We want an indoor delivery robot with shelves for hospitals and hotels. Staff load it, pick a destination on a screen at standing height and send it off. It carries three levels of 10 kg each. Two are closed behind doors, reachable from both ends, and take half-size kitchen trays (325 x 265 x 150 mm). The third is an open bay for dirty crockery that lifts out for washing. On top go six covered drinks, up to 90 mm across, 180 mm tall and half a kilo each.

It shares corridors with beds and people, so keep it under 500 mm wide, 600 long and 1,500 high, and under 75 kg empty. It has to turn round inside a 700 mm circle and slip sideways to the wall. It should do at least 1 m/s, cross 15 mm sills and climb 1 in 8 ramps. If power fails it stops and stays put without toppling, and one person can still push it away for 20 minutes with a dead main battery. Some floors have open stairs. Drinks get spilled, and that mustn't reach the electronics. The stop button must work without software. Reckon on a nine-hour shift at 100 W average. Our docks exist already: 29.4 V, 7 A, two flat contacts at the robot's rear, 165 and 190 mm above the floor.

We'll build about 200 a year. I'd like the parts bill under €6,500. We're a small machine-building shop with our own assembly benches. No single tool may cost more than €20,000.

## Design

I start with the mass, because everything on the floor depends on it. My budget is 59 kg empty. With 30 kg on the shelves, 3 kg of drinks and a little room for growth I size the running gear for 95 kg, which is 233 N on each of four wheels.

**Going sideways in a corridor**

Two driven wheels and castors would be cheapest, but they can't move to the wall without shunting. Four fixed wheels that skid can't either. Turning them on the spot means dragging the tyres: 0.8 x 932 N x 0.188 m = 140 N m. That takes 197 N at each wheel, more than its grip of 186 N, so the tyres would spin and scrub. Wheels with slanted rollers do go sideways, but they put small rollers against sills and shake the drinks. I choose four steered hub wheels. At about 47 degrees they turn the robot on the spot, and at 90 degrees they carry it sideways. Each steers 90 degrees one way and 35 the other.

The wheels are 140 mm across, 356 mm apart across the robot and 376 mm along it. The steering axis passes through the middle of the tyre, so the wheel sweeps a circle of only 70 mm radius. The well's inner walls stand at least 71 mm from that axis. The body comes out 447 x 535 mm.

On a 1 in 8 ramp the robot needs 95 x 9.81 x 0.124 = 116 N, or 2.0 N m a wheel, against 5 N m rated. A wheel that climbs a 15 mm sill by its own torque needs 233 N x 43 mm = 10 N m, within the peak. At 177 rpm it does 1.3 m/s.

**A leg that springs and steers**

On a rigid frame one of four wheels would hang in the air on an uneven floor. So each axle sits in an extruded aluminium slider on two 12 mm hardened shafts, with 13 mm of bump and 4 mm of droop. A 27 N/mm spring settles 2.7 mm under the payload (74 N a corner), with a bought damper inside it. The wheel stands 44 mm outboard of the shafts, and the bushes are 60.5 mm apart, so the offset costs 233 x 44 / 60.5 = 170 N at each level, shared by two shafts.

A milled yoke reaches over the tyre to a hollow steel shaft in two 6805 bearings, 79 mm apart. When the wheel skids sideways with 186 N at the floor, the lower bearing takes about 630 N and the upper 450 N. The bearings' static rating is over 2 kN. At the top plate the same skid is 186 N x 0.303 m = 56 N m, too much to leave to a 6 mm plate alone. A bent 2 mm girder on each side therefore ties the lower ends of two steering housings together and up to the plate.

Turning a standing tyre takes about 0.8 x 233 N x 12 mm = 2.2 N m. A 3 N m gear motor through 24 and 42 teeth gives 5.2 N m at 34 rpm. The wheel's leads run up the hollow shaft, where they only twist. A dowel in a curved slot ends the travel and gives the encoder its zero.

**Stopping without falling over**

Each wheel has a spring-applied 4 N m brake that closes when its current fails. Together they give 16 / 0.07 = 229 N, twice what the ramp needs. That is 0.25 of the laden weight. I estimate the laden centre of gravity at 520 mm, so tipping starts at 188 / 520 = 0.36. The drinks alone are the tightest load: 229 N is 0.38 of 62 kg, against 188 / 452 = 0.42. Stronger brakes would use up that margin. If the chosen ones do lift the rear wheels, those no longer brake, and the front pair's 8 / 0.07 = 114 N is only 0.20 of the empty weight, so the robot drops back.

The stop button has two contacts. One drops the contactor, the other the drivers' torque, and either applies the brakes without software. Behind the screen it would have only 35 mm before the hood, too little for a palm in a hurry. So it stands on the front left corner of the roof, on a yellow seat. Its axis is 54 mm from the screen's edge, and 200 mm stay free above it when the hood's lid lies open.

A dead robot is pushed by a grip on the other front corner, about 1,150 mm up. A button under the thumb feeds the brake coils from a 0.8 Ah reserve battery, and letting go closes the brakes. A latching button would let 116 N roll the robot away on a ramp.

With open brakes alone the robot would roll only the way its wheels last pointed. So the reserve feeds the control board and the steering motors too, and a switch at the rear chooses straight ahead or turning on the spot. The wheels are set one by one while the grip is free and the brakes are closed. That takes 2.5 + 0.2 = 2.7 A of the reserve's 3 A. In 20 minutes the open brakes use 1.3 A / 3 = 0.43 Ah and the control board 0.07 Ah. Twenty settings of 4 x 0.5 s at 2.5 A add 0.03 Ah, which makes 0.53 of the 0.8 Ah. Five minutes after the grip was last held the board switches itself off, to save the reserve.

For the stairs, two laser sensors look through the front window at the floor 570 mm ahead of the front axle. Braking at 0.25 g from 1.3 m/s takes 345 mm, plus 130 mm for a tenth of a second's reaction. Four more look out of the belly to the sides and rear, where the robot keeps to 0.3 m/s.

**Plates below, two pillars above**

The base is a 5 mm and a 6 mm aluminium plate on eight hexagonal posts. Laser-cut plate needs no tooling and takes threads directly. The dock's 29.4 V means seven lithium cells in series, so the pack is 25.2 V. At 40 Ah it holds 1,008 Wh, ten hours at 100 W. It lies low on the centre line and runs out rearward on ball slides.

Four round posts lift the cabinet 36 mm clear of the deck, and the lidar looks out through that gap. The cabinet hangs on two extruded pillars, 120 x 24 mm, in the middle of its sides. Four corner posts would also carry it, but they double the long sections and stand where hands go in. With the pillars at the sides, the 4 mm acrylic doors wrap round the corners and open each end completely. Between the shelf screws 362 mm stay clear for the 325 mm trays, and the lower closed level is 197 mm high. Friction hinges hold a door where it is left. Their 0.3 N m is 1.6 N at the strike, so a 10 N magnet keeps it shut.

Spills land in a formed floor tray whose rim runs round the pillars. Its screw holes are plugged. What gets past falls on a pan with four drains, and rubber rings seal the posts and the lidar where they pass the deck. The stop button's seat and the grip are bedded on the roof in sealant. The cups stand on a tray under a smoked acrylic hood, steadied by a plate with six 92 mm holes.

**What 200 a year pays for**

Injection moulds for half-metre covers would break the €20,000 limit. So shell, belly, roof covers, floor tray, shelf cover and tub are thermoformed and routed, which asks for sloping walls and one even thickness. Moulding is kept for small pieces: corner covers, camera pods, wheel caps, tyres and the screen housing. Slider, steering housing and pillar are extruded, because their long holes then come with the section. Hubs and shafts are turned, yokes and gear cases milled, brackets bent from sheet. Motors, brakes, dampers, slides, drivers, computer, sensors and display are bought.

**Putting it together**

The bottom plate takes the power board, rails, drivers and posts. The top plate is fitted out upside down on the bench with computer, steering drives, girders and complete legs, then lowered on and wired. Covers, deck and battery follow, then floor, pillars, shelves, roof, stop button, grip, screen and hood, with the doors and the tub last. Leads to the cabinet part at connectors on the pan. In service the battery is behind four screws, the fuses are behind two, and a wheel comes off after its connector and two screws.

**Check**

- Size: met, 447 x 536 x 1,333 mm over hinges and charging bars, doors and lid shut. With the wheels turned across it is 496 mm wide.
- Turning circle: met, 600 of 700 mm, or 644 mm with the wheels still straight.
- Sideways travel: met by the 90 degree steering range, but the turned wheels stand out 25 mm, so the body stops that far from the wall.
- Mass: met by the estimate of 59 kg against 75; to be weighed.
- Payload, trays and drinks: met for room, with 215 mm over the cup tray at the tightest cup. Only 60 mm is open above the tub's rim, so tall crockery means pulling the tub out. Shelf strength with 10 kg at one end is still to be worked out.
- Speed and ramp: met on motor ratings.
- Sills: the legs' lowest plate is 30 mm above the floor and 17 mm at full bump, so 15 mm clears by only 2 mm when level. With the rear at full droop the plate's front edge sinks 42 x 17 / 376 = 1.9 mm more, and the tyre's squash takes the rest, so the plate must be thinner or higher. The grip while climbing is to be tested.
- Power failure: holding on the ramp is met. Tipping isn't shown: the centre of gravity and the springs' dive must be worked out, then tested, above all with only the drinks loaded.
- Pushing when dead: met by calculation for 20 minutes, with the wheels set for corners; to be tested. There is no mechanical release: with the reserve flat too, it stays braked. If brakes or a sill hold the wheels, 579 N x 188 / 1,150 = 95 N at the grip tips the empty robot, so at a sill the other hand must push low on the cabinet, at about 370 mm. Square on to a 15 mm sill even that tips it, at 579 N x 188 / (370 - 70) = 363 N: the two leading wheels then bear the whole weight and would need 579 N x 43 / 55 = 453 N to climb. So a dead robot is emptied and crosses sills at a slant, one wheel at a time. With F = 0.78 x (145 N + 0.4 F) that takes about 165 N; to be tested. Whether staff may empty it first, and whether it needs a hand release, is to be asked of the buyer.
- Shift: ten hours by calculation with a new pack, but 11% of ageing brings it under nine, so it needs more cells or, if the buyer agrees, charging in the shift; to be tested.
- Stairs and spills: to be tested. The stalk's foot and the rack's posts still need sealing where they pass the roof.
- Stop button: met. It works without software, and a palm can strike it with the hood's lid open or shut.
- Screen: met, its middle is 1,240 mm up.
- Dock contacts: met empty, at 165 and 190 mm. Laden, the bars sink 81 / 27 = 3 mm, and their flats reach only 3.5 mm from the middle, so they must grow taller unless the buyer's dock allows for it.
- Cost: not costed. The €6,500 for parts and the €20,000 a tool both need quotes before release. Formed covers, untooled plates and drives that fit any corner serve it.
- Weak spot: the circuit boards are reached only from beneath.

design.py (build123d, millimetres) builds the pieces and their assembly, and ends with product, the parts list, where each made piece names the folder of its shop programs. Its other words: bodies: what moves as one, the first standing still; joins: how the copies of a body hold; joints: a tree, each at 0 in the pose drawn; stops: copies that meet at the end of a range; couples: gears, screws, belts and cables; rolls: how it runs on the floor; springs: their two ends; cables: drawn only; order: each copy with the way it comes from, and how far; show: about six seconds of the product at work; along: threaded on before the wire is fixed; carries: the load of its use; yearly: how many are made in a year; spec: the ratings, loads, sizes and flows of such a product; drives: what moves each axis; tools: tool points with their payload. Part 1 of 5:

FILE: design.py
"""Delivery robot: four steered and sprung hub wheels, a glazed cabinet, a tub bay and a hooded cup rack. The front is -y."""
import math
from functools import cache

from build123d import *


# Plan of base, floor and roof: straight sides, bowed ends, round corners. An inset is measured inward from it.
HALF_W, HALF_L, END_R, CORNER_R = 222, 266, 500, 62
END_CENTRE = HALF_L - END_R
CORNER_X = HALF_W - CORNER_R
CORNER_Y = END_CENTRE + math.sqrt((END_R - CORNER_R) ** 2 - CORNER_X ** 2)
END_ANGLE = math.degrees(math.asin(CORNER_X / (END_R - CORNER_R)))
CORNERS = [(1, -1), (-1, -1), (-1, 1), (1, 1)]  # front left, front right, rear right, rear left
WALL = 2.5  # formed and moulded covers
PLATE = 6  # top, floor and roof plates
LEAD = 0.5  # lead-in chamfers
GLUE, FORMED_GLUE = 0.1, 0.2  # bond lines; on thermoformed faces
TIGHT, K5 = 0.02, 0.01  # of a bearing's outer ring in aluminium, and of its inner ring
CLINCH_HOLE = 5.4  # self-clinching nut M4
PITCH = {3: 0.5, 4: 0.7, 5: 0.8, 6: 1, 8: 1.25, 10: 1.5}
CORE = {3: 2.5, 4: 3.3, 5: 4.2, 6: 5, 8: 6.8, 10: 8.5}
CLEAR = {3: 3.4, 4: 4.5, 5: 5.5, 6: 6.6, 8: 9}
SINK = {3: 6.72, 4: 8.96, 5: 11.2, 6: 13.44}  # ISO 10642 heads


def four(x, y):
    return [(sx * x, sy * y) for sx, sy in CORNERS]


def ring_of(radius, count, start=0):
    return [(radius * math.cos(math.radians(start + 360 * k / count)), radius * math.sin(math.radians(start + 360 * k / count))) for k in range(count)]


def moved_by(points, centre):
    return [(x + centre[0], y + centre[1]) for x, y in points]


# Hub wheel
WHEEL_X, WHEEL_Y, WHEEL_R, TYRE_HALF = 178, 188, 70, 24
TYRE_CROWN, TYRE_SHOULDER, TYRE_SIDE = (68.5, 13), (65.5, 20.5), 60
HUB_R, HUB_BORE, HUB_HALF, HUB_FACE, HUB_FLOOR = 58, 51.5, 19, 22.5, 11
HUB_POCKET, MAGNET_Z = (20, 47.5, 19.5), (-8, 15)  # inner radius, outer radius, floor
SNAP_R, SNAP_ROOT, SNAP_Z = 54.6, 54, 21
WHEEL_BEARING = (15, 32, 9, 20.4, 26.6)  # 6002: bore, outside, width, over the inner ring, inside the outer ring
LID_Z, LID_SPIGOT = (-30, -16), HUB_BORE - 0.05
WHEEL_BEARINGS_Z, WHEEL_SEAT = (HUB_FLOOR, LID_Z[1] - WHEEL_BEARING[2]), (WHEEL_BEARING[1] - TIGHT) / 2
SEAL = (15, 24, 4)
LID_SCREWS = ring_of(54.75, 6)
LID_POCKET, LID_FLATS = (20, 41.5, -26.5), 37  # room for the brake; the flats on the boss turn its disc
BRAKE, BRAKE_Z, BRAKE_DISC, BRAKE_DISC_Z, BRAKE_SCREWS = (42, 80), (-25.5, -10.5), 72, (-23.5, -21), ring_of(26, 4, 45)
CAP_R, CAP_TOP = 57.5, 25.5
AXLE_D, AXLE_END, AXLE_BORE, AXLE_BORE_END, AXLE_SEAT, AXLE_COLLAR = 15, -52, 8, -3, 19, 20
AXLE_JOURNAL, AXLE_SHOULDER, AXLE_KEY_Z = (AXLE_D - 0.02) / 2, HUB_FLOOR - 0.1, 4  # g6: the inner rings slide, and the shoulder leaves them their end float
KEY, KEY_DEPTH = (4, 10), (2.5, 1.8)  # DIN 6885: width, length; in the shaft, in the hub
AXLE_SLOT, AXLE_SLOT_FLOOR, AXLE_FLAT = (-15, -2.2), 0, (-50, -36, 6.5)
STATOR_R, STATOR_YOKE, STATOR_Z, STATOR_SLOTS, SPIDER_Z, MAGNETS = 46.5, 30, (-6, 14), 27, (-2, 4), 30
READER_X, BRAKE_LEADS, CABLE_WAY = -18, [(-24, 8), (-24, -8)], 10
HUB_OUTSIDE = [(SNAP_R - LEAD, HUB_FACE), (SNAP_R, HUB_FACE - LEAD), (SNAP_R, SNAP_Z), (SNAP_ROOT, SNAP_Z), (SNAP_ROOT, HUB_HALF), (HUB_R - LEAD, HUB_HALF), (HUB_R, HUB_HALF - LEAD), (HUB_R, LEAD - HUB_HALF), (HUB_R - LEAD, -HUB_HALF)]
HUB_INSIDE = [(HUB_BORE + LEAD, -HUB_HALF), (HUB_BORE, LEAD - HUB_HALF), (HUB_BORE, HUB_FLOOR), (WHEEL_SEAT + LEAD, HUB_FLOOR), (WHEEL_SEAT, HUB_FLOOR + LEAD), (WHEEL_SEAT, 20), (13.5, 20), (13.5, 20.8)]
LID_OUTSIDE = [(HUB_BORE - LEAD, LID_Z[1]), (LID_SPIGOT, LID_Z[1] - LEAD), (LID_SPIGOT, -HUB_HALF), (CAP_R, -HUB_HALF), (CAP_R, LEAD - TYRE_HALF), (CAP_R - LEAD, -TYRE_HALF), (49, -TYRE_HALF), (45, LID_Z[0])]
LID_INSIDE = [(WHEEL_SEAT + LEAD, LID_Z[1]), (WHEEL_SEAT, LID_Z[1] - LEAD), (WHEEL_SEAT, WHEEL_BEARINGS_Z[1]), (13.5, WHEEL_BEARINGS_Z[1]), (13.5, LID_Z[0] + SEAL[2]), (SEAL[1] / 2, LID_Z[0] + SEAL[2]), (SEAL[1] / 2, LID_Z[0])]
AXLE_OUTSIDE = [(7, 20), (AXLE_JOURNAL, 19.5), (AXLE_JOURNAL, AXLE_SHOULDER), (9, AXLE_SHOULDER), (AXLE_SEAT / 2 + 0.02, AXLE_SHOULDER - LEAD), (AXLE_SEAT / 2 + 0.02, SPIDER_Z[0]), (AXLE_COLLAR / 2, SPIDER_Z[0]),
                (AXLE_COLLAR / 2, LID_Z[1]), (AXLE_JOURNAL, LID_Z[1]), (AXLE_JOURNAL, AXLE_END + LEAD), (7, AXLE_END)]

# Leg: x runs outboard from the steering axis
ROD_X, ROD_Y, ROD_D, ROD_Z, ROD_PRESS, ROD_THREAD = -44, 30, 12, (35, 147), 0.03, 14
RODS = [(ROD_X, ROD_Y), (ROD_X, -ROD_Y)]
DROOP, BUMP = 4, 13  # from the empty robot's ride height
SLIDER_Z, TUBE_R, SLIDER_WEB, SLIDER_BAR = (41.5, 114), 12, 20, (-56.5, -32, 13)
CLIP_X, CLIP_WALL, CLIP_MOUTH, CLIP_BACK, CLIP_FOOT, CLIP_SQUEEZE = -62.5, 2.2, 11, -66.5, 80, 0.4  # a channel in the slider's back grips the soft jacket of the wheel's connector
COUPLING_D, COUPLING_Z = 12, (82, 122)
CLAMP_X, CLAMP_Z, CLAMP_GAP = sum(AXLE_FLAT[:2]) / 2, WHEEL_R - AXLE_FLAT[2], 1  # a steel bar lies across the axle's flat, in a pocket of the slider
CLAMP_POCKET, CLAMP_PLAY, CLAMP_T, CLAMP_THREAD = (38, AXLE_FLAT[1] - AXLE_FLAT[0]), 0.4, 8, 13
CLAMP_SCREWS, COUPLING_HOLE = [(CLAMP_X, 12.5), (CLAMP_X, -12.5)], COUPLING_D + 0.5
BUSH_D, BUSH_L, SPRING_POCKET, SPRING_FOOT = 14, 12, 20, 84
SPRING_WIRE, SPRING_OUTER, SPRING_COILS, SPRING_FREE, SPRING_FITTED = 3, 19, 7.5, 60, 55  # 27 N/mm
SPRING_TOP = SPRING_FOOT + SPRING_FITTED
DAMPER, DAMPER_STUD, DAMPER_ROD, DAMPER_END, DAMPER_NUT_ROOM = (11, 39), (5, 5), 5, (4, 12), 13  # it stands inside the spring; diameters and lengths
WASHER_T, ORING_CORD, TIE_T = 2, 2.5, 5
CROSS_Z, ARM_Z, ARM_HALF, YOKE_HUB_R, YOKE_RECESS = (129, ROD_Z[1]), (159, 175), 17, 26, 1.5
YOKE_GROOVES = [(-41, 144), (0, 162)]  # the cable way from the back: where each part ends, and its floor
FLANGE_R, FLANGE_Z, FLANGE_SCREWS = 23, (ARM_Z[1] - YOKE_RECESS, 181), ring_of(17.5, 4, 45)
FLANGE_DOWEL, DOWEL_SLIP, DOWEL_OUT = [(17.5, 0)], 0.02, 5  # dowels clock the yoke on its shaft and the gear case under the top plate

# Steering drive: the motor lies toward -x, along the base's diagonal
STEER_IN, STEER_OUT = 90, 35
STEER_BEARING = (25, 37, 7, 28.8, 33.2)  # 6805
HOUSING_Z, HOUSING_R, HOUSING_BORE, PORT_R, RIB = (186, 270), 22.5, 34, 6, 4
PORTS, PORT_SEAT = [(6, 34), (6, -34), (-28, 34), (-28, -34)], 15  # four long screws hang the drive under the top plate
COVER_PORTS, COVER_PORT_R, COVER_THREAD = [(-19, 23), (-19, -23)], 4.5, 10
STEER_BEARINGS_Z, STEER_FLOAT, SPACER = (HOUSING_Z[0], 265), 0.1, (28, 1.2)  # the nut clamps gear, inner rings and spacer; the upper outer ring stands free of its shoulder
SPACER_Z = (STEER_BEARINGS_Z[0] + STEER_BEARING[2], STEER_BEARINGS_Z[1])
MODULE, GEAR_TEETH, PINION_TEETH, BACKLASH, TEETH_Z = 1.25, 42, 24, 0.08, (277, 285)
MOTOR_X = -MODULE * (GEAR_TEETH + PINION_TEETH) / 2
MOTOR_D, MOTOR_L, MOTOR_BOSS, MOTOR_SHAFT, MOTOR_SCREWS = 36, 78, 22, 8, ring_of(14, 4, 45)
CASE_FLOOR, CASE_GEAR_R, CASE_PINION_R, CASE_WALL, CASE_NOTCH = 275, 29, 18, 3, (12, 284)
CASE_EXIT, CASE_EXIT_Z = 150, 291  # the wheel's leads leave beside the pinion, at this angle
DOWEL, DOWEL_R, DOWEL_SLOT, DOWEL_SLOT_Z = (4, 12), 20.5, 6, 272.5  # end stop: a dowel in the gear, in a curved slot of the case
STEER_HALF = (STEER_IN + STEER_OUT) / 2
CASE_DOWELS, CASE_DOWEL_DEEP, CASE_SLOT = [(-11, 35), (-11, -35)], 8, (5, 4.05)  # both stand in the top plate: one finds a reamed hole in the case, the other a slot that points at it
DOWEL_ANGLE = 45 - (STEER_IN - STEER_HALF)  # a hole to each side: one for each diagonal
GEAR_FOOT, GEAR_SEAT, SHAFT_TOP, SHAFT_BORE, GEAR_KEY_Z = 272, 20, 291, 12, 278.5
SHAFT_JOURNAL = (STEER_BEARING[0] + K5) / 2
PINION_HUB_R, PINION_TOP, PINION_SCREW, PINION_SCREW_Z = 10, 293, 5, 288.5
SHAFT_OUTSIDE = [(9.3, SHAFT_TOP), (10, SHAFT_TOP - 0.7), (10, 283.5), (9.99, 283), (9.99, 271.5), (12, 271.5), (SHAFT_JOURNAL, 271), (SHAFT_JOURNAL, 264), (12.2, 263), (12.2, 195), (SHAFT_JOURNAL, 194), (SHAFT_JOURNAL, HOUSING_Z[0]),
                 (14.4, HOUSING_Z[0]), (14.4, FLANGE_Z[1]), (FLANGE_R - LEAD, FLANGE_Z[1]), (FLANGE_R - 0.02, FLANGE_Z[1] - LEAD), (FLANGE_R - 0.02, FLANGE_Z[0] + 0.3), (FLANGE_R - 0.32, FLANGE_Z[0])]
SHAFT_INSIDE = [(11, FLANGE_Z[0]), (SHAFT_BORE / 2, FLANGE_Z[0] + 5), (SHAFT_BORE / 2, SHAFT_TOP - 1), (SHAFT_BORE / 2 + 1, SHAFT_TOP)]

# Base frame
BOTTOM_Z, TOP_Z, ARM_REACH = (94, 99), (303, 309), 104
POST_AF, FRAME_POSTS = 12, four(94, 196) + four(184, 90)
CABINET_POSTS, CABINET_POST_D, CABINET_POST_NECK = four(125, 80), 25, 20
DUCTS, DUCT_D, DUCT_NECK, DUCT_BORE, DUCT_COLLAR = [(145, 0), (-145, 0)], CABINET_POST_D, 21, 17, 6
GIRDER_X, GIRDER_HALF, GIRDER_EAR, GIRDER_WINDOW, GIRDER_POST_HOLE = (150, 170), 110, 6.3, (40, 240, 292), 16
GIRDER_SCREWS = four(158, 35) + four(158, 95)
TRAY_Z, TRAY_HALF, TRAY_LIP, TRAY_TOP, TRAY_GRIP, SHEET, BEND_R = 126, 71, 62, 158, (60, 16, 143), 2, 2
SLIDE, SLIDE_Y, SLIDE_Z, SLIDE_WALL, RUNNER_SCREWS_Y = (12.7, 35), (-49, 251), 146, 1.2, (0, 216)  # 35 mm telescopic ball slides
RAIL_X, RAIL_Y, RAIL_TOP, RAIL_WAIST, RAIL_BEVEL = TRAY_HALF + SLIDE[0], (-30, 252), 166, 110, 26
RAIL_FOOT, RAIL_TAB, RAIL_TAB_Z, RAIL_SLIDE_Y = 65, 68, (170, 200), 112
RAIL_SCREWS, RAIL_LOCK = moved_by(four(72, 95), (0, sum(RAIL_Y) / 2)), (75, 185)
BATTERY, BATTERY_Y, STRAPS_Y, STRAP_W, STRAP_T = (130, 240, 105), 98, (30, 166), 25, 1.5
BACKSTOP, BACKSTOP_SCREW_X, BACKSTOP_PLAY = (80, 12, 20), 30, 0.3
BATTERY_PLUG_Z, PACK_SOCKET, PACK_PLUG, PACK_PLUG_SCREWS = 205, (48, 16, 21.5), (56, 24, 22), [(34, 0), (-34, 0)]  # width, height, length
PLUG_PLATE_T, PLUG_PLATE_HALF, PLUG_PLATE_Z = 4, 85, (174, 222)
PANEL_T, PANEL_HALF, PANEL_Z, PANEL_SCREWS = 4, 86, (123, 234), [(45, 139), (-45, 139)]
BAR, BARS_Z, BAR_SCREW_X = (80, 9, 12), (165, 190), 28
BAR_BOSS, BAR_THREAD, TERMINAL_L, LUG_T, LUG_L, DISC_SPRING = 8, 11, PANEL_T + 1, 0.8, 14, (4.3, 9, 1)  # each bar's bosses reach through the panel; the middle one is its terminal
SWITCH_AT, SOCKET_AT, SETTING_AT = (-60, 212), (60, 212), (0, 212)  # the last one chooses how a dead robot's wheels are set
DRIVERS, DRIVER, DRIVER_SCREWS = [(144, 0), (-144, 0)], (90, 126, 32), four(30, 69)
POWER_AT, POWER_BOARD, POWER_HOLES = (0, -87), (150, 84), four(70, 37) + [(0, 37), (0, -37)]
CONTROL_AT, CONTROL_BOARD, CONTROL_HOLES = (0, -85), (170, 80), four(80, 35) + [(0, 35), (0, -35)]
STANDOFF_L, BOARD_T, CABLE_HOLE = 14, 1.6, 19  # a grommet's bore of 17 passes the leads' plugs
CONTACTOR_AT, RESERVE_AT, EAR_SCREWS = (-62, -168), (62, -168), [(0, 27), (0, -27)]
FAN_AT, FAN, FAN_SCREWS = (0, -168), (60, 25), [(25, 25), (-25, -25)]
SPEAKER_AT, SPEAKER_SCREWS, VENT_AT = (0, 75), [(21, 21), (-21, -21)], (0, 160)
BAY_Y, BAY_HALF, BAY_FOOT, BAY_SCREWS = (205, 231), 86, 237, [(35, 224), (-35, 224)]  # the fuses face the rear hatch, over the battery's way
BAY_Z, FUSES_X, FUSE_X, FUSE_EARS, FUSE_WINDOW = 263, -44, 44, [(0, 20), (0, -20)], (50, 26)
FUSE_LID_Z, FUSE_LID_SCREWS = (236, 282), [(79, 259), (-79, 259)]
DROP_D, DROP_Z, DROP_X, DROP_TOE, REAR_DROP_X = 14, 107, 115, 15, 85  # two look out through the front window, toed out, and four out of the belly
WEDGE, WEDGE_HOLE, WEDGE_KEY, WEDGE_BOSS, WEDGE_TILT, WEDGE_CLOCK = (28, 1.5), 22, 3, (20, 8), 30, 15  # aims a rear one past its wheel
COMPUTER_AT, COMPUTER, COMPUTER_SCREWS = (0, 50), (140, 110, 48), four(77, 40)
ROUTER_AT, ROUTER, ROUTER_SCREWS = (0, 170), (90, 60, 24), [(52, 0), (-52, 0)]
LIDAR_AT, LIDAR_D, LIDAR_H, LIDAR_SCREWS = (0, -184), 56, 38, ring_of(20, 3, 90)
BRACKET_Y, BRACKET_HALF, BRACKET_SCREWS = (-232, -204), 86, [(52, -211), (-52, -211)]
BRACKET_KNEE, BRACKET_TILT, BRACKET_FACE, BRACKET_ROW = 268, 25, 38, 19  # its face looks down at the floor ahead
EAR_X, EAR_TOP, EAR_RIM = 89, 5, 13  # the face runs on in an ear at each end, bent back
DEPTH_CAMERA, DEPTH_X, DEPTH_SCREW_X = (70, 22, 24), 51, 22

# Base covers: rows of (inset, z)
SHELL, SHELL_ROOM, SHELL_EDGE = [(-1.5, 122), (1.5, 311.5)], [(0.5, 110), (4, TOP_Z[1])], 5.5
SHELL_FLANGE, WELL, WELL_TOP = 48, 107, 203
BELLY = [(22, BOTTOM_Z[0] - WALL), (-1.5, 121.5)]
BELLY_ROOM = [(23.2, BOTTOM_Z[0]), (-6.4, 131.5)]
BELLY_SCREWS, PAN_EDGE = four(50, 125) + four(92, 55), 5
SKIRT_Z, COVER_TOP, COVER_INSET, DRAFT = 148, 206, 1.4, 0.0175
COVER_WASHER, COVER_FILLET = (4.3, 12, 1), 1
COVER_ROOT, COVER_ROOT_W = 1.5, 3  # the top thins where it meets the skirt, so that no sink shows outside
COVER_WALL_END = [(21, BOTTOM_Z[1]), (4, 121)]  # the inner walls end along the belly's slope, then lean out 3.7 degrees to the skirt's edge, where the mould parts
DECK_T, DECK_INSET, DECK_SCREWS = 2, 6, four(68, 221) + four(92, 214) + four(134, 223) + four(186, 112)
DECK_Z = SHELL[-1][1] + DECK_T
SEAL_T, POST_SEAL, LIDAR_SEAL = 3, (CABINET_POST_D - 0.5, 37), (LIDAR_D - 0.5, 66)  # rubber rings, squeezed between deck and top plate round all that passes the deck
PLUGS, PLUG_D, PLUG_HOLE = four(150, 122), 35, 30
PORT_COVERS, PORT_COVER, PORT_HOLE = [(174, 0), (-174, 0)], (30, 12), (27, 9)
WINDOW, WINDOW_Z, WINDOW_LAP, WINDOW_T = (290, 44), 248, 6, 2
SONAR_Z, SONAR_D, SONAR_DEEP, HATCH = 253, 14, 26, (88, 284)
POD_TOP, POD_FOOT, POD_H, POD_DEEP, POD_SLOPE, POD_SCREWS = 52.5, 38.5, 17.5, 27, 17, [(33, 22.5), (-33, 22.5)]
POD_FRONT, POD_EYE, EYE_CABLE_Z = 1.5, (50, 13, 9), 284
FACES = [(0, 0, 1.5 - HALF_L), (90, HALF_W, 0), (180, 0, HALF_L - 1.5), (270, -HALF_W, 0)]  # front, left, rear, right

# Cabinet
FLOOR_FOOT, PAN_T, RING_H, RING_W, STRIP_T = 358, 3, 5, 5.5, 2
PAN_Z = (FLOOR_FOOT - GLUE - RING_H - PAN_T, FLOOR_FOOT - GLUE - RING_H)
FLOOR_TRAY, FLOOR_EDGE = [(1, FLOOR_FOOT), (2.3, 384), (22, 384), (28, 378.2)], 5
FLOOR_ACCESS = 14  # plugged, over the screws that free the cabinet
PAN_POSTS, PAN_POST_D = [(0, 218), (0, -218)] + four(140, 204), 12  # tie the pan's ends to the floor plate
FLOOR_LAND = (183, 65)  # the rim runs on round each pillar, so that the dish holds a spill
PAN_DRAINS, PAN_DRAIN_D = four(210, 75), 8
CONNECTOR, CONNECTORS = (36, 12, 10), {"floor light": (70, -16), "stop": (70, 0), "roof light": (70, 16), "doors": (-70, 0), "release": (-70, 32), "screen": (-70, -16), "aerial": (-70, 16)}  # on the floor pan
FLOOR_ROOM = [(3, 348), (4.7, 381.5), (21, 381.5), (27, 375.5)]
FLOOR_Z = (FLOOR_ROOM[-1][1] - PLATE, FLOOR_ROOM[-1][1])
ROOF_Z = (1082.5, 1088.5)
PILLAR_X, PILLAR_HALF, PILLAR_BOX, PILLAR_WALL, PILLAR_EDGE, LINER_T = (190, 214), 60, 40, 2, 8, 2
PILLAR_PORTS = [(sum(PILLAR_X) / 2, y) for y in (-35, -17, 17, 35)]
PANE_LAND, PANE_BAR, PANE_SLIP = 4, (16, 440, 3), 5.5  # a bar clamps each pane on the pillar's flange; the middle screw sets its height, and it grows along the others
PANE_SCREWS = [(50, 598 + 100 * k) for k in range(5)]
PILLAR_HOLE, PILLAR_EXIT = (PILLAR_X[0] - 2.5, PILLAR_X[1] + 0.5, PILLAR_HALF + 0.5), 1068  # the cables leave at this height
GLASS_INSET, GLASS_T, GLASS_Z, SEAM_Y, GAP = 18, 4, (548, 1048), 133, 2
NOTCH, NOTCH_Z, NOTCH_R = (17, 76), 749, 9
HINGES_Z, HINGE, HINGE_RISE, HINGE_PITCH, HINGE_PLATE, OPENS = (620, 975), 40, 5, 25, (12, 40, 5), 180
STRIKE, STRIKE_X, STRIKE_Z, STRIKE_SCREW_Z = (26, 30, 4), 15.5, 1032, 1028
STRIKE_WASHER, CATCH_COVER, CATCH_COVER_Z = (4.3, 18, 2), (56, 11, 2), 1058
SHELVES_Z, SHELF_T, SHELF_R, SHELF_INSET, SHELF_TAB, SHELF_SCREW = (568.5, 772), 4, 5, 29, (50, 34), (26, 25)
SHELF_COVER, SHELF_ROOM, SHELF_EDGE = [(23.5, 549), (24.6, 571)], [(25.5, 539), (27, SHELVES_Z[0])], 3.5
RIM_INSET, RIM_H = (30, 35), 10  # clear rims keep the load off the doors
ROOF_RING_Z = 1077
ROOF_PAN = [(21, 1050), (1, ROOF_RING_Z - GLUE)]
ROOF_PAN_ROOM = [(22.3, 1050 + WALL), (-3.3, 1087)]
ROOF_TOP, ROOF_TOP_ROOM, ROOF_EDGE = [(0.5, ROOF_RING_Z + RING_H + GLUE), (1.4, 1091)], [(2, 1072), (3.65, ROOF_Z[1])], 7
ROOF = ROOF_TOP[-1][1]
CATCH_SCREWS, ROOF_PAN_SCREWS, CATCH_H = four(20, 228), four(165, 120), 15
CATCH_LEADS, CATCH_LEAD_HOLE = [(0, 228), (0, -228)], 10  # of the reed switches in the catches
LID_SWITCH_AT, LID_SWITCH, LID_MAGNET, LID_MAGNET_Z = (-90, 218), (23, 14, 6), (10, 3), ROOF + 10  # senses the hood's lid through the roof; the reed lies along the magnet's axis
AERIAL_AT, AERIAL = (-105, -115), (70, 20, 3)
TUB, TUB_Z, TUB_RIM, TUB_DRAFT, TUB_R, TUB_PANEL = (344, 480), (FLOOR_TRAY[-1][1], 489), 12, 8, 30, (200, 6)
TUB_LIP = (5, 7)  # the rim turns down at its edge: width, drop

# Hood and cup rack
HOOD_HALF, HOOD_Y, HOOD_TOP, HOOD_R, HOOD_T, HOOD_SEAM, HOOD_HINGE_X = 183, (-48, 226), 1323, 85, 3, -18, 120
HOOD_LIP, HOOD_SCREWS_Y, HOOD_SCREW_Z, LID_NOTCH = 20, (-30, 195), ROOF + 12, (70, 14)
LID_CATCH_X, LID_STRIKE, LID_STRIKE_R, LID_CATCH_GAP = 55, (20, 13, 20), 3, 0.1  # beside the finger notch, a steel angle on the lid lands on a magnet on the tray: width, foot, upright
RACK, RACK_Y, RACK_Z, RACK_T, CUP_D, CUP_PITCH = (346, 248), 85, 1177, 3, 92, (110, 108)
RACK_POSTS, RACK_POST_D, RACK_STUD = [(x, RACK_Y + y) for x in (-161, 0, 161) for y in (-112, 112)], 20, 11

# Stalk and screen
STALK_Y, FOOT_R, FOOT_TOP, STALK_R, STALK_WALL, STALK_Z = -134, (42, 30), 1133, 25, 3, (1103, 1285)
FOOT_SCREWS, FOOT_BORE, FOOT_SEAT_R, FOOT_SET_Z = ring_of(31, 4, 45), 40, STALK_R + 0.2, 1118
NECK_SCREW_Z, STOP_HOLE, STOP_KEY, STALK_CABLE_Z, STALK_CABLE_D = 1229, 16.2, (2, 10), 1250, 15  # 16 mm panel button; the notch for its lug, wide and from the middle
STALK_WAY, STOP_NUT = 14, (19, 4)  # the screen arm's screw passes the stalk's back, which is then plugged
STOP_AT, STOP_H, GRIP_AT, GRIP_H = (178, -165), 20, (-178, -165), 115  # stop button and brake release stand on the roof's front corners
ROOF_POST, ROOF_POST_T = (34, 54, 27), (3, 4)  # diameters outside, of the flange, and of the bore for nut and socket wrench; thickness of top and flange
ROOF_POST_SCREWS = ring_of(22, 3, 90)
ROOF_POST_TAPS = moved_by(ROOF_POST_SCREWS, STOP_AT) + moved_by(ROOF_POST_SCREWS, GRIP_AT)
SCREEN, SCREEN_R, SCREEN_WALL, BUMPER, LEAN, TILT = (244, 158, 18), 8, 2.8, (24, 1.5), 15, 10
PIVOT, PIVOT_BACK, NECK_HALF, NOSE_R, NECK_TOP, NECK_STEP, STOP_PIN = (-200, 1230), 16, 15, 13, 1261, -185, 16
VESA, SCREEN_SHEET, LUG_HALF, FRICTION_T, SCREEN_CABLE = four(37.5, 37.5), 3, 14, 1.6, (0, 24)  # VESA 75
STOP_SLOT, PIVOT_WASHER = 4.8, (6.4, 12, 1.6)  # the slot passes the spring pin's open end


# ---------------------------------------------------------------- features that many pieces share

UP, DOWN = (Align.CENTER, Align.CENTER, Align.MIN), (Align.CENTER, Align.CENTER, Align.MAX)


def level(z):
    return Plane.XY.offset(z)


def under(z):
    """Faces down at z; its y is the piece's -y."""
    return Plane((0, 0, z), (1, 0, 0), (0, 0, -1))


def plan(inset, z=0):
    k = (END_R - inset) / (END_R - CORNER_R)
    side, bow = (HALF_W - inset, CORNER_Y), (CORNER_X * k, END_CENTRE + (CORNER_Y - END_CENTRE) * k)
    with BuildSketch(level(z)) as outline:
        with BuildLine():
            for m in (1, -1):
                Line((m * side[0], -m * side[1]), (m * side[0], m * side[1]))
                RadiusArc((m * side[0], m * side[1]), (m * bow[0], m * bow[1]), inset - CORNER_R)
                RadiusArc((m * bow[0], m * bow[1]), (-m * bow[0], m * bow[1]), inset - END_R)
                RadiusArc((-m * bow[0], m * bow[1]), (-m * side[0], m * side[1]), inset - CORNER_R)
        make_face()
    return outline.sketch


def bow_place(x, z, inset):
    """On the rear bow at x; its +y points outward."""
    return Pos(0, END_CENTRE, z) * Rot(0, 0, -math.degrees(math.asin(x / (END_R - inset)))) * Pos(0, END_R - inset, 0)


def skin(rows, edge=0, foot=0):
    """The solid through rows of (inset, z), its top edge or its foot rounded; a last row that steps down again is a recess in its top."""
    recess = rows[-1][1] < rows[-2][1]
    with BuildPart() as body:
        loft([plan(*row) for row in (rows[:-2] if recess else rows)], ruled=True)
        if edge or foot:
            fillet(body.edges().group_by(Axis.Z)[-1 if edge else 0], edge or foot)
        if recess:
            loft([plan(*row) for row in rows[-2:]], ruled=True, mode=Mode.SUBTRACT)
    return body.part


def outline_of(points, plane=Plane.XZ):
    with BuildSketch(plane) as section:
        with BuildLine():
            Polyline(*points, close=True)
        make_face()
    return section.sketch


def bores(plane, points, d, depth):
    with Locations(plane), Locations(*points):
        Cylinder(d / 2, depth, align=DOWN, mode=Mode.SUBTRACT)


def tapped(plane, points, d, depth):
    """Blind threads, drilled three pitches deeper."""
    bores(plane, points, d, depth)
    bores(plane, points, CORE[d], depth + 3 * PITCH[d])


def sinks(plane, points, d, top):
    with Locations(plane), Locations(*points):
        Cone(d / 2, top / 2, (top - d) / 2, align=DOWN, mode=Mode.SUBTRACT)


def countersunk(plane, points, d, depth):
    bores(plane, points, CLEAR[d], depth)
    sinks(plane, points, CLEAR[d], SINK[d])


def block(x, y, z, mode=Mode.ADD):
    with Locations((sum(x) / 2, sum(y) / 2, sum(z) / 2)):
        Box(abs(x[1] - x[0]), abs(y[1] - y[0]), abs(z[1] - z[0]), mode=mode)


def barrel(d, z, at=(0, 0), mode=Mode.ADD):
    with Locations((*at, min(z))):
        Cylinder(d / 2, abs(z[1] - z[0]), align=UP, mode=mode)


def both(points):
    return [*points, *[(-x, y) for x, y in points]]


def span(half):
    return -half, half


def key_outline(x, z):
    """Of a key that lies along z, with its underside at x."""
    with BuildSketch(Plane.YZ.offset(x)) as outline:
        with Locations((0, z)):
            SlotOverall(KEY[1], KEY[0], rotation=90)
    return outline.sketch


def teeth(count, z):
    """Involute teeth of 20 degrees, one of them on +x."""
    pitch = MODULE * count / 2
    base, tip, root = pitch * math.cos(math.radians(20)), pitch + MODULE, pitch - 1.25 * MODULE
    involute = lambda r: math.tan(math.acos(min(base / r, 1))) - math.acos(min(base / r, 1))
    half = lambda r: (math.pi * MODULE / 2 - BACKLASH) / (2 * pitch) + involute(pitch) - involute(r)
    point = lambda r, a: (r * math.cos(a), r * math.sin(a))
    step, edges = 2 * math.pi / count, []
    for a in (k * step for k in range(count)):
        for way in (-1, 1):
            edges.append(Edge.make_three_point_arc(*[point(r, a + way * half(r)) for r in (root, pitch, tip)]))
        edges.append(Edge.make_line(point(tip, a - half(tip)), point(tip, a + half(tip))))
        edges.append(Edge.make_line(point(root, a + half(root)), point(root, a + step - half(root))))
    return Pos(0, 0, z) * Face(Wire(edges))


def channel(outer, inner, radius, thickness, corners, plane):
    """Section of a bent sheet between two polylines, with its bends at the given indices."""
    with BuildSketch(plane) as section:
        with BuildLine():
            Polyline(*outer, *inner[::-1], close=True)
        make_face()
        for line, r in ((outer, radius + thickness), (inner, radius)):
            fillet([section.vertices().sort_by_distance((*line[k], 0))[0] for k in corners], r)
    return section.sketch


# ---------------------------------------------------------------- hub wheel

def make_hub():
    with BuildPart() as hub:
        revolve(outline_of([(0, HUB_FACE), *HUB_OUTSIDE, *HUB_INSIDE, (0, HUB_INSIDE[-1][1])]), Axis.Z)
        for outer, floor in ((HUB_BORE, MAGNET_Z[1]), HUB_POCKET[1:]):  # room for the magnets, the windings and the encoder ring
            with BuildSketch(level(HUB_FLOOR)):
                Circle(outer)
                Circle(HUB_POCKET[0], mode=Mode.SUBTRACT)
            extrude(amount=floor - HUB_FLOOR, mode=Mode.SUBTRACT)
        tapped(under(-HUB_HALF), LID_SCREWS, 3, 9)
    return hub.part


def lid_boss(play=0):
    with BuildSketch() as boss:
        Circle(LID_POCKET[0] + play)
        Rectangle(LID_FLATS + 2 * play, 2 * LID_POCKET[1], mode=Mode.INTERSECT)
    return boss.sketch


def make_hub_lid():
    with BuildPart() as lid:
        revolve(outline_of(LID_OUTSIDE + LID_INSIDE[::-1]), Axis.Z)
        with BuildSketch(level(LID_POCKET[2])):
            Circle(LID_POCKET[1])
            add(lid_boss(), mode=Mode.SUBTRACT)
        extrude(amount=LID_Z[1] - LID_POCKET[2], mode=Mode.SUBTRACT)
        bores(under(-TYRE_HALF), LID_SCREWS, CLEAR[3], TYRE_HALF - HUB_HALF)
    return lid.part


def make_axle():
    with BuildPart() as axle:
        bore = [(AXLE_BORE / 2, AXLE_END), (AXLE_BORE / 2, AXLE_BORE_END), (0, AXLE_BORE_END + 0.3 * AXLE_BORE)]  # sealed round the leads
        revolve(outline_of([(0, AXLE_OUTSIDE[0][1]), *AXLE_OUTSIDE, *bore]), Axis.Z)
        with BuildSketch(Plane.YZ.offset(-AXLE_SLOT_FLOOR)):  # the leads' way in, on top; they leave at the axle's end
            with Locations((0, sum(AXLE_SLOT) / 2)):
                SlotOverall(AXLE_SLOT[1] - AXLE_SLOT[0], AXLE_BORE, rotation=90)
        extrude(amount=-AXLE_COLLAR, mode=Mode.SUBTRACT)
        block((AXLE_FLAT[2], AXLE_D), span(AXLE_D), AXLE_FLAT[:2], Mode.SUBTRACT)  # flat for the clamp
        extrude(key_outline(AXLE_SEAT / 2 - KEY_DEPTH[0], AXLE_KEY_Z), KEY[0], mode=Mode.SUBTRACT)
    return axle.part


def make_tyre():
    with BuildPart() as tyre:
        with BuildSketch(Plane.XZ):
            with BuildLine():
                Polyline((TYRE_SIDE, TYRE_HALF), (HUB_R + 0.05, TYRE_HALF), (HUB_R + 0.05, -TYRE_HALF), (TYRE_SIDE, -TYRE_HALF))
                ThreePointArc(TYRE_CROWN, (WHEEL_R, 0), (TYRE_CROWN[0], -TYRE_CROWN[1]))
                for m in (1, -1):
                    ThreePointArc(*[(r, m * z) for r, z in (TYRE_CROWN, TYRE_SHOULDER, (TYRE_SIDE, TYRE_HALF))])
            make_face()
        revolve(axis=Axis.Z)
    return tyre.part


CAP_FOOT = HUB_HALF + 0.3


def cap_body():
    with BuildPart() as body:
        revolve(outline_of([(0, CAP_FOOT), (CAP_R, CAP_FOOT), (CAP_R - 0.2, CAP_TOP), (0, CAP_TOP)]), Axis.Z)
        fillet(body.edges().group_by(Axis.Z)[-1], 1.5)
    return body.part


def make_wheel_cap():
    with BuildPart() as cap:
        add(cap_body())
        bead = [(SNAP_R + 0.2, CAP_FOOT), (SNAP_R - 0.45, SNAP_Z - 0.6), (SNAP_R - 0.45, SNAP_Z - 0.05), (SNAP_R + 0.15, SNAP_Z - 0.05)]
        revolve(outline_of([(0, CAP_FOOT), *bead, (SNAP_R + 0.1, HUB_FACE + 0.1), (0, HUB_FACE + 0.1)]), Axis.Z, mode=Mode.SUBTRACT)
        fillet(cap.edges().filter_by(GeomType.CIRCLE).filter_by_position(Axis.Z, HUB_FACE, HUB_FACE + 0.2), 0.9)
    return cap.part


# ---------------------------------------------------------------- suspension and steering

def slider_section():
    with BuildSketch(level(SLIDER_Z[0])) as section:
        with Locations(*RODS):
            Circle(TUBE_R)
        with Locations((ROD_X, 0)):
            Rectangle(SLIDER_WEB, 2 * ROD_Y)
        fillet([v for v in section.vertices() if abs(abs(v.X - ROD_X) - SLIDER_WEB / 2) < 0.01 and abs(v.Y) < ROD_Y], 2)
        with Locations((sum(SLIDER_BAR[:2]) / 2, 0)):
            RectangleRounded(SLIDER_BAR[1] - SLIDER_BAR[0], 2 * SLIDER_BAR[2], 1.5)
        with Locations(*RODS):
            Circle(BUSH_D / 2 - 1, mode=Mode.SUBTRACT)
        with Locations((CLIP_X, 0)):  # clip
            Circle(COUPLING_D / 2 + CLIP_WALL)
            Circle((COUPLING_D - CLIP_SQUEEZE) / 2, mode=Mode.SUBTRACT)
            Rectangle(COUPLING_D, CLIP_MOUTH, align=(Align.MAX, Align.CENTER), mode=Mode.SUBTRACT)
        with Locations((CLIP_BACK, 0)):
            Rectangle(COUPLING_D, 2 * COUPLING_D, align=(Align.MAX, Align.CENTER), mode=Mode.SUBTRACT)
    return section.sketch


def clamp_outline(z, play=0):
    with BuildSketch(level(z)) as outline:
        with Locations((CLAMP_X, 0)):
            SlotOverall(*[side - play for side in CLAMP_POCKET], rotation=90)
    return outline.sketch


def make_slider():
    outboard = Plane.YZ.offset(SLIDER_BAR[1])
    with BuildPart() as slider:
        extrude(slider_section(), SLIDER_Z[1] - SLIDER_Z[0])
        bores(level(SLIDER_Z[1]), RODS, BUSH_D, SLIDER_Z[1] - SLIDER_Z[0])
        barrel(SPRING_POCKET, (SPRING_FOOT, SLIDER_Z[1]), (ROD_X, 0), Mode.SUBTRACT)
        barrel(DAMPER_STUD[0], (WHEEL_R, SPRING_FOOT), (ROD_X, 0), Mode.SUBTRACT)
        block((CLIP_BACK, SLIDER_BAR[0]), span(SLIDER_BAR[2]), (SLIDER_Z[0], CLIP_FOOT), Mode.SUBTRACT)
        bores(outboard, [(0, WHEEL_R)], AXLE_D, SLIDER_BAR[1] - AXLE_END)  # the axle stops on the floor of this bore
        bores(outboard, [(0, WHEEL_R)], COUPLING_HOLE, SLIDER_BAR[1] - SLIDER_BAR[0])
        sinks(outboard, [(0, WHEEL_R)], AXLE_D, AXLE_D + 2 * LEAD)
        extrude(clamp_outline(SLIDER_Z[0]), CLAMP_Z + CLAMP_GAP - SLIDER_Z[0], mode=Mode.SUBTRACT)
        tapped(under(CLAMP_Z + CLAMP_GAP), [(x, -y) for x, y in CLAMP_SCREWS], 5, CLAMP_THREAD)
    return slider.part


def make_axle_clamp():
    with BuildPart() as clamp:
        extrude(clamp_outline(CLAMP_Z, CLAMP_PLAY), -CLAMP_T)
        bores(level(CLAMP_Z), CLAMP_SCREWS, CLEAR[5], CLAMP_T)
    return clamp.part


def make_spring():
    with BuildPart() as spring:
        barrel(SPRING_OUTER, (0, SPRING_FITTED))
        barrel(SPRING_OUTER - 2 * SPRING_WIRE, (0, SPRING_FITTED), mode=Mode.SUBTRACT)
    return spring.part


def make_bump_washer():
    with BuildPart() as washer:
        barrel(2 * TUBE_R, (0, WASHER_T))
        barrel(ROD_D + 0.4, (0, WASHER_T), mode=Mode.SUBTRACT)
    return washer.part


def crossbar(z):
    with BuildSketch(level(z)) as outline:
        with Locations((ROD_X, 0)):
            SlotCenterToCenter(2 * ROD_Y, 2 * TUBE_R, rotation=90)
    return outline.sketch


def make_tie_plate():
    with BuildPart() as plate:  # joins the rods' lower ends
        extrude(crossbar(ROD_Z[0]), -TIE_T)
        countersunk(under(ROD_Z[0] - TIE_T), RODS, 6, TIE_T)
        bores(level(ROD_Z[0]), CLAMP_SCREWS, 10, TIE_T)  # key for the clamp's screws
    return plate.part


def yoke_arm():
    with BuildSketch() as arm:
        Circle(YOKE_HUB_R)
        with Locations(((ROD_X - TUBE_R) / 2, 0)):
            Rectangle(TUBE_R - ROD_X, 2 * ARM_HALF)
        fillet(arm.vertices().group_by(Axis.X)[1], 7)
        fillet(arm.vertices().group_by(Axis.X)[0], 6)
    return arm.sketch


def make_yoke():
    with BuildPart() as yoke:
        extrude(Pos(0, 0, CROSS_Z[1]) * yoke_arm(), ARM_Z[1] - CROSS_Z[1])
        block((ROD_X + TUBE_R, YOKE_HUB_R), span(YOKE_HUB_R), (CROSS_Z[1], ARM_Z[0]), Mode.SUBTRACT)  # over the tyre
        extrude(crossbar(CROSS_Z[0]), CROSS_Z[1] - CROSS_Z[0])
        bores(level(CROSS_Z[1]), RODS, ROD_D - ROD_PRESS, CROSS_Z[1] - CROSS_Z[0])
        barrel(SPRING_POCKET, (CROSS_Z[0], SPRING_TOP), (ROD_X, 0), Mode.SUBTRACT)
        barrel(CLEAR[DAMPER_END[0]], (SPRING_TOP, ARM_Z[1]), (ROD_X, 0), Mode.SUBTRACT)
        barrel(DAMPER_NUT_ROOM, (YOKE_GROOVES[0][1], ARM_Z[1]), (ROD_X, 0), Mode.SUBTRACT)
        sinks(under(CROSS_Z[0]), RODS, ROD_D, ROD_D + 2 * LEAD)
        barrel(2 * FLANGE_R, (FLANGE_Z[0], ARM_Z[1]), mode=Mode.SUBTRACT)  # pilot of the shaft's flange
        bores(under(ARM_Z[0]), FLANGE_SCREWS, CLEAR[5], ARM_Z[1] - ARM_Z[0])
        bores(under(ARM_Z[0]), FLANGE_SCREWS, 10, 6)
        bores(level(FLANGE_Z[0]), FLANGE_DOWEL, DOWEL[0] - TIGHT, FLANGE_Z[0] - ARM_Z[0])
        for end, z in YOKE_GROOVES:
            with BuildSketch(level(z)):
                SlotCenterPoint(((CLIP_BACK + end) / 2, 0), (end, 0), CABLE_WAY)
            extrude(amount=ARM_Z[1] - z, mode=Mode.SUBTRACT)
    return yoke.part


def make_steering_shaft():
    with BuildPart() as shaft:
        revolve(outline_of(SHAFT_OUTSIDE + SHAFT_INSIDE), Axis.Z)
        bores(under(FLANGE_Z[0]), FLANGE_SCREWS, 5, FLANGE_Z[1] - FLANGE_Z[0])
        bores(under(FLANGE_Z[0]), FLANGE_DOWEL, DOWEL[0] + DOWEL_SLIP, FLANGE_Z[1] - FLANGE_Z[0])
        extrude(key_outline(GEAR_SEAT / 2 - KEY_DEPTH[0], GEAR_KEY_Z), KEY[0], mode=Mode.SUBTRACT)
    return shaft.part


def make_bearing_spacer():
    with BuildPart() as spacer:
        barrel(SPACER[0], SPACER_Z)
        barrel(SPACER[0] - 2 * SPACER[1], SPACER_Z, mode=Mode.SUBTRACT)
    return spacer.part


def housing_section():
    with BuildSketch(level(HOUSING_Z[0])) as section:
        Circle(HOUSING_R)
        for x, y in PORTS:
            with Locations(Location((x / 2, y / 2), math.degrees(math.atan2(y, x)))):
                Rectangle(math.hypot(x, y), RIB + 2)
        with Locations(*PORTS):
            Circle(PORT_R)
            Circle(CLEAR[6] / 2, mode=Mode.SUBTRACT)
        with Locations(*COVER_PORTS):
            Circle(COVER_PORT_R)
            Circle(CORE[4] / 2, mode=Mode.SUBTRACT)
        Circle(HOUSING_BORE / 2, mode=Mode.SUBTRACT)
    return section.sketch


def make_steering_housing():
    with BuildPart() as housing:
        extrude(housing_section(), HOUSING_Z[1] - HOUSING_Z[0])
        for face, seat in ((under(HOUSING_Z[0]), STEER_BEARING[2]), (level(HOUSING_Z[1]), HOUSING_Z[1] - STEER_BEARINGS_Z[1] + STEER_FLOAT)):
            bores(face, [(0, 0)], STEER_BEARING[1] - TIGHT, seat)
            sinks(face, [(0, 0)], STEER_BEARING[1], STEER_BEARING[1] + 2 * LEAD)
        bores(under(HOUSING_Z[0]), PORTS, 2 * PORT_R + 1, PORT_SEAT)
        bores(under(HOUSING_Z[0]), COVER_PORTS, 4, COVER_THREAD)
    return housing.part


def case_outline():
    with BuildSketch() as outline:
        Circle(CASE_GEAR_R + CASE_WALL)
        with Locations((MOTOR_X, 0)):
            Circle(CASE_PINION_R + CASE_WALL)
        with Locations(((PORTS[0][0] + PORTS[2][0]) / 2, 0)):
            RectangleRounded(PORTS[0][0] - PORTS[2][0] + 14, 2 * PORTS[0][1] + 14, 7)
        fillet([v for v in outline.vertices() if 15 < abs(v.Y) < PORTS[0][1] - 1], 7)
    return outline.sketch


def case_pocket():
    with BuildSketch() as pocket:
        Circle(CASE_GEAR_R)
        with Locations((MOTOR_X, 0)):
            Circle(CASE_PINION_R)
        fillet([v for v in pocket.vertices() if abs(v.Y) > 1], 3)
    return pocket.sketch


def dowel_path():
    return Edge.make_circle(DOWEL_R, start_angle=-STEER_HALF, end_angle=STEER_HALF)

def make_gear_case():
    with BuildPart() as case:
        extrude(Pos(0, 0, HOUSING_Z[1]) * case_outline(), TOP_Z[0] - HOUSING_Z[1])
        extrude(Pos(0, 0, CASE_FLOOR) * case_pocket(), TOP_Z[0] - CASE_FLOOR, mode=Mode.SUBTRACT)
        block((MOTOR_X - 2 * CASE_PINION_R, MOTOR_X), span(CASE_NOTCH[0] / 2), (CASE_NOTCH[1], TOP_Z[0]), Mode.SUBTRACT)  # key for the set screw
        with BuildSketch(level(CASE_EXIT_Z)):
            Rectangle(2 * CASE_GEAR_R, CABLE_WAY, rotation=CASE_EXIT, align=(Align.MIN, Align.CENTER))
        extrude(amount=TOP_Z[0] - CASE_EXIT_Z, mode=Mode.SUBTRACT)
        with BuildSketch(level(DOWEL_SLOT_Z)):
            SlotArc(dowel_path(), DOWEL_SLOT)
        extrude(amount=CASE_FLOOR - DOWEL_SLOT_Z, mode=Mode.SUBTRACT)
        bores(level(CASE_FLOOR), [(0, 0)], STEER_BEARING[1] + 0.04, CASE_FLOOR - HOUSING_Z[1])  # the upper bearing is its pilot
        bores(level(CASE_FLOOR), [(MOTOR_X, 0)], MOTOR_BOSS + 0.1, CASE_FLOOR - HOUSING_Z[1])
        bores(level(CASE_FLOOR), moved_by(MOTOR_SCREWS, (MOTOR_X, 0)), CLEAR[3], CASE_FLOOR - HOUSING_Z[1])
        bores(level(TOP_Z[0]), PORTS, CLEAR[6], TOP_Z[0] - HOUSING_Z[1])
        bores(level(TOP_Z[0]), CASE_DOWELS[:1], DOWEL[0] + DOWEL_SLIP, CASE_DOWEL_DEEP)
        with BuildSketch(level(TOP_Z[0])):
            with Locations(CASE_DOWELS[1]):
                SlotOverall(*CASE_SLOT, rotation=90)
        extrude(amount=-CASE_DOWEL_DEEP, mode=Mode.SUBTRACT)
    return case.part


DOWEL_HOLES = [ring_of(DOWEL_R, 1, m * DOWEL_ANGLE)[0] for m in (1, -1)]


def make_steering_gear():
    with BuildPart() as gear:
        extrude(teeth(GEAR_TEETH, TEETH_Z[0]), TEETH_Z[1] - TEETH_Z[0], dir=(0, 0, 1))
        barrel(STEER_BEARING[3], (GEAR_FOOT, TEETH_Z[0]))
        barrel(GEAR_SEAT, (GEAR_FOOT, TEETH_Z[1]), mode=Mode.SUBTRACT)
        sinks(under(GEAR_FOOT), [(0, 0)], GEAR_SEAT, GEAR_SEAT + 2 * LEAD)
        block((0, GEAR_SEAT / 2 + KEY_DEPTH[1]), span(KEY[0] / 2), (GEAR_FOOT, TEETH_Z[1]), Mode.SUBTRACT)
        bores(level(TEETH_Z[1]), DOWEL_HOLES, DOWEL[0] - TIGHT, TEETH_Z[1] - TEETH_Z[0])
    return gear.part


def make_pinion():
    with BuildPart() as pinion:
        extrude(teeth(PINION_TEETH, TEETH_Z[0]), TEETH_Z[1] - TEETH_Z[0], dir=(0, 0, 1))
        barrel(2 * PINION_HUB_R, (TEETH_Z[1], PINION_TOP))
        barrel(MOTOR_SHAFT, (TEETH_Z[0], PINION_TOP), mode=Mode.SUBTRACT)
        sinks(under(TEETH_Z[0]), [(0, 0)], MOTOR_SHAFT, MOTOR_SHAFT + 2 * LEAD)
        bores(Plane.YZ.offset(PINION_HUB_R), [(0, PINION_SCREW_Z)], PINION_SCREW, PINION_HUB_R)
    return pinion.part


def diagonal(sx, sy):
    """The steering drive of one corner."""
    return Location((sx * WHEEL_X, sy * WHEEL_Y, 0), math.degrees(math.atan2(sy, sx)))


def ports_of(sx, sy, which=PORTS):
    return [tuple((diagonal(sx, sy) * Pos(x, y)).position)[:2] for x, y in which]


def well(shift):
    """All that lies beyond the two inner walls of a corner cover, which lean by their draft."""
    with BuildPart() as room:
        corner = lambda z: WELL - shift - (HOUSING_Z[0] - z) * DRAFT
        loft([outline_of([(corner(z), corner(z)), (300, corner(z)), (300, 300), (corner(z), 300)], level(z)) for z in (BOTTOM_Z[1] - 5, COVER_TOP + 5)], ruled=True)
    return room.part


def below(z):
    return Solid.make_box(700, 700, z, Plane((-350, -350, 0)))


def cover_row(z, shift=0):
    return COVER_INSET + shift + (z - BOTTOM_Z[1]) * DRAFT, z


@cache
def corner_body():
    with BuildPart() as body:
        add(skin([*COVER_WALL_END, cover_row(SKIRT_Z), cover_row(COVER_TOP)]))
        fin = cover_row(HOUSING_Z[0] - WALL + COVER_ROOT, WALL)  # the skirt runs on up behind the shell
        add(skin([fin, (fin[0] - (COVER_TOP + 1 - fin[1]) * DRAFT, COVER_TOP + 1)], foot=COVER_FILLET), mode=Mode.SUBTRACT)
        add(skin([(fin[0] + COVER_ROOT_W, fin[1]), (fin[0] + 2 * COVER_ROOT_W, HOUSING_Z[0])]))
        add(well(WALL), mode=Mode.INTERSECT)
    return body.part


def corner_rooms():
    """The wheel's room, the opening under the skirt, and the holes in the top."""
    holes = [((WHEEL_X, WHEEL_Y), 2 * FLANGE_R + 2), *[(spot, CLEAR[4]) for spot in ports_of(1, 1, COVER_PORTS)]]
    room = skin([cover_row(BOTTOM_Z[1] - 1, WALL), cover_row(HOUSING_Z[0] - WALL, WALL)]) & well(0)
    uprights = [edge for edge in room.edges().group_by(Axis.Z)[1] if min(edge.center().X, edge.center().Y) < WELL]
    return [room.solid().fillet(COVER_FILLET, [*room.edges().group_by(Axis.Z)[-1], *uprights]), well(0) & below(SKIRT_Z),
            *[Solid.make_cylinder(d / 2, WALL + 1, Plane((*spot, HOUSING_Z[0] - WALL - 0.5))) for spot, d in holes]]


@cache
def make_corner_cover():
    rooms = corner_rooms()
    with BuildPart() as cover:
        add(corner_body())
        for room in rooms:
            add(room, mode=Mode.SUBTRACT)
    return cover.part


def make_corner_cover_mirrored():
    with BuildPart() as cover:
        add(make_corner_cover())
        mirror(about=Plane.YZ, mode=Mode.REPLACE)
    return cover.part


# ---------------------------------------------------------------- base frame

BOTTOM_TAPS = {4: [*[p for at in DRIVERS for p in moved_by(DRIVER_SCREWS, at)], *moved_by(EAR_SCREWS, CONTACTOR_AT), *moved_by(EAR_SCREWS, RESERVE_AT), *moved_by(FAN_SCREWS, FAN_AT), *BELLY_SCREWS],
               3: moved_by(SPEAKER_SCREWS, SPEAKER_AT)}
BOTTOM_OPENINGS = [(FAN_AT, 56), (SPEAKER_AT, 46), (VENT_AT, 56)]
STEERING_SCREWS = [p for corner in CORNERS for p in ports_of(*corner)]
STEERING_DOWELS = [p for corner in CORNERS for p in ports_of(*corner, CASE_DOWELS)]
INNER_PORTS, OUTER_PORTS = [[(x, y) for x, y in STEERING_SCREWS if (abs(x) > WHEEL_X) == outer] for outer in (False, True)]
TOP_TAPS = [*DECK_SCREWS, *BRACKET_SCREWS, *BAY_SCREWS, *moved_by(COMPUTER_SCREWS, COMPUTER_AT), *moved_by(ROUTER_SCREWS, ROUTER_AT)]
STANDOFF_HOLE = 4.2


def face_place(k, z):
    """The middle of one of the base's four faces; its -y points outward."""
    angle, x, y = FACES[k]
    return Location((x, y, z), angle)


def make_bottom_plate():
    with BuildPart() as plate:
        extrude(plan(26, BOTTOM_Z[0]), BOTTOM_Z[1] - BOTTOM_Z[0])
        with BuildSketch(level(BOTTOM_Z[0])):
            with Locations(*four(ARM_REACH + 100, ARM_REACH + 100)):
                RectangleRounded(200, 200, 4)
        extrude(amount=PLATE, mode=Mode.SUBTRACT)
        top = level(BOTTOM_Z[1])
        bores(top, FRAME_POSTS, CLEAR[6], PLATE)
        bores(top, RAIL_SCREWS, CLEAR[4], PLATE)
        bores(top, moved_by(POWER_HOLES, POWER_AT), STANDOFF_HOLE, PLATE)
        for d, points in BOTTOM_TAPS.items():
            bores(top, points, d, PLATE)
        for at, d in BOTTOM_OPENINGS:
            bores(top, [at], d, PLATE)
    return plate.part


def make_top_plate():
    with BuildPart() as plate:
        extrude(plan(7, TOP_Z[0]), PLATE)
        with BuildSketch(level(TOP_Z[0])):
            with Locations(*[face_place(k, 0) for k in range(4)]):  # room for the camera pods
                RectangleRounded(2 * POD_TOP + 7, 2 * POD_DEEP + 8, 5)
        extrude(amount=PLATE, mode=Mode.SUBTRACT)
        top = level(TOP_Z[1])
        countersunk(top, FRAME_POSTS, 6, PLATE)
        bores(top, STEERING_SCREWS, 6, PLATE)
        bores(top, STEERING_DOWELS, DOWEL[0] - TIGHT, PLATE)
        bores(top, GIRDER_SCREWS, 5, PLATE)
        bores(top, CABINET_POSTS, CLEAR[6], PLATE)
        bores(top, [LIDAR_AT], CABLE_HOLE, PLATE)
        bores(top, DUCTS, DUCT_NECK + 0.3, PLATE)
        bores(top, PLUGS, 20, PLATE)  # sight holes over the steering leads
        bores(top, TOP_TAPS, 4, PLATE)
        bores(top, moved_by(LIDAR_SCREWS, LIDAR_AT), CLEAR[3], PLATE)
        bores(top, moved_by(CONTROL_HOLES, CONTROL_AT), STANDOFF_HOLE, PLATE)
    return plate.part


GIRDER_TOP, GIRDER_FOOT = TOP_Z[0], HOUSING_Z[0] + PORT_SEAT - SHEET
GIRDER_PORTS = sorted(p for p in OUTER_PORTS if p[0] > 0)
GIRDER_EDGE = GIRDER_PORTS[0][0] - GIRDER_EAR


def girder_top():
    with BuildSketch() as flange:
        with Locations((GIRDER_X[0], 0)):
            Rectangle(GIRDER_X[1] - BEND_R - GIRDER_X[0], 2 * GIRDER_HALF, align=(Align.MIN, Align.CENTER))
        with Locations(DUCTS[0]):
            Circle(DUCT_NECK / 2 + 1, mode=Mode.SUBTRACT)
        with Locations(*[p for p in GIRDER_SCREWS if p[0] > 0]):
            Circle(CLEAR[5] / 2, mode=Mode.SUBTRACT)
    return flange.sketch


def girder_foot():
    """Its ears lie under the heads of the two outer screws of each steering housing."""
    near, far = [(x, abs(y)) for x, y in GIRDER_PORTS[::2]]
    root = GIRDER_X[1] + SHEET + BEND_R
    half = [(root, GIRDER_HALF), (GIRDER_EDGE, GIRDER_HALF), (GIRDER_EDGE, near[1]), near, far, (far[0] + GIRDER_EAR, far[1])]
    with BuildSketch() as flange:
        add(outline_of([(x, -y) for x, y in half] + half[::-1], Plane.XY))
        with Locations(*GIRDER_PORTS):
            Circle(GIRDER_EAR)
            Circle(CLEAR[6] / 2, mode=Mode.SUBTRACT)
        with Locations(*[p for p in FRAME_POSTS if p[0] > root]):
            Circle(GIRDER_POST_HOLE / 2, mode=Mode.SUBTRACT)
    return flange.sketch


def make_girder():
    """Ties the lower ends of the two steering housings of one side to each other and to the top plate."""
    x, t, r, top, foot = GIRDER_X[1], SHEET, BEND_R, GIRDER_TOP, GIRDER_FOOT
    with BuildPart() as girder:
        with BuildSketch(Plane.XZ) as section:
            add(outline_of([(x - 2 * r, top), (x + t, top), (x + t, foot + t), (GIRDER_EDGE, foot + t), (GIRDER_EDGE, foot), (x, foot), (x, top - t), (x - 2 * r, top - t)], Plane.XY))
            for corners, radius in ((((x + t, top), (x, foot)), r + t), (((x, top - t), (x + t, foot + t)), r)):
                fillet([section.vertices().sort_by_distance((*corner, 0))[0] for corner in corners], radius)
        extrude(amount=GIRDER_HALF, both=True)
        extrude(Pos(0, 0, top - t) * girder_top(), t, dir=(0, 0, 1))
        extrude(Pos(0, 0, foot) * girder_foot(), t, dir=(0, 0, 1))
        with BuildSketch(Plane.YZ.offset(x)):  # for the leads of the side's sensors
            with Locations((0, sum(GIRDER_WINDOW[1:]) / 2)):
                RectangleRounded(GIRDER_WINDOW[0], GIRDER_WINDOW[2] - GIRDER_WINDOW[1], 8)
        extrude(amount=t, mode=Mode.SUBTRACT)
    return girder.part


POST_THREAD = 15


def make_frame_post():
    with BuildPart() as post:
        with BuildSketch(level(BOTTOM_Z[1])):
            RegularPolygon(POST_AF / 2, 6, major_radius=False)
        extrude(amount=TOP_Z[0] - BOTTOM_Z[1])
        for face in (level(TOP_Z[0]), under(BOTTOM_Z[1])):
            tapped(face, [(0, 0)], 6, POST_THREAD)
    return post.part
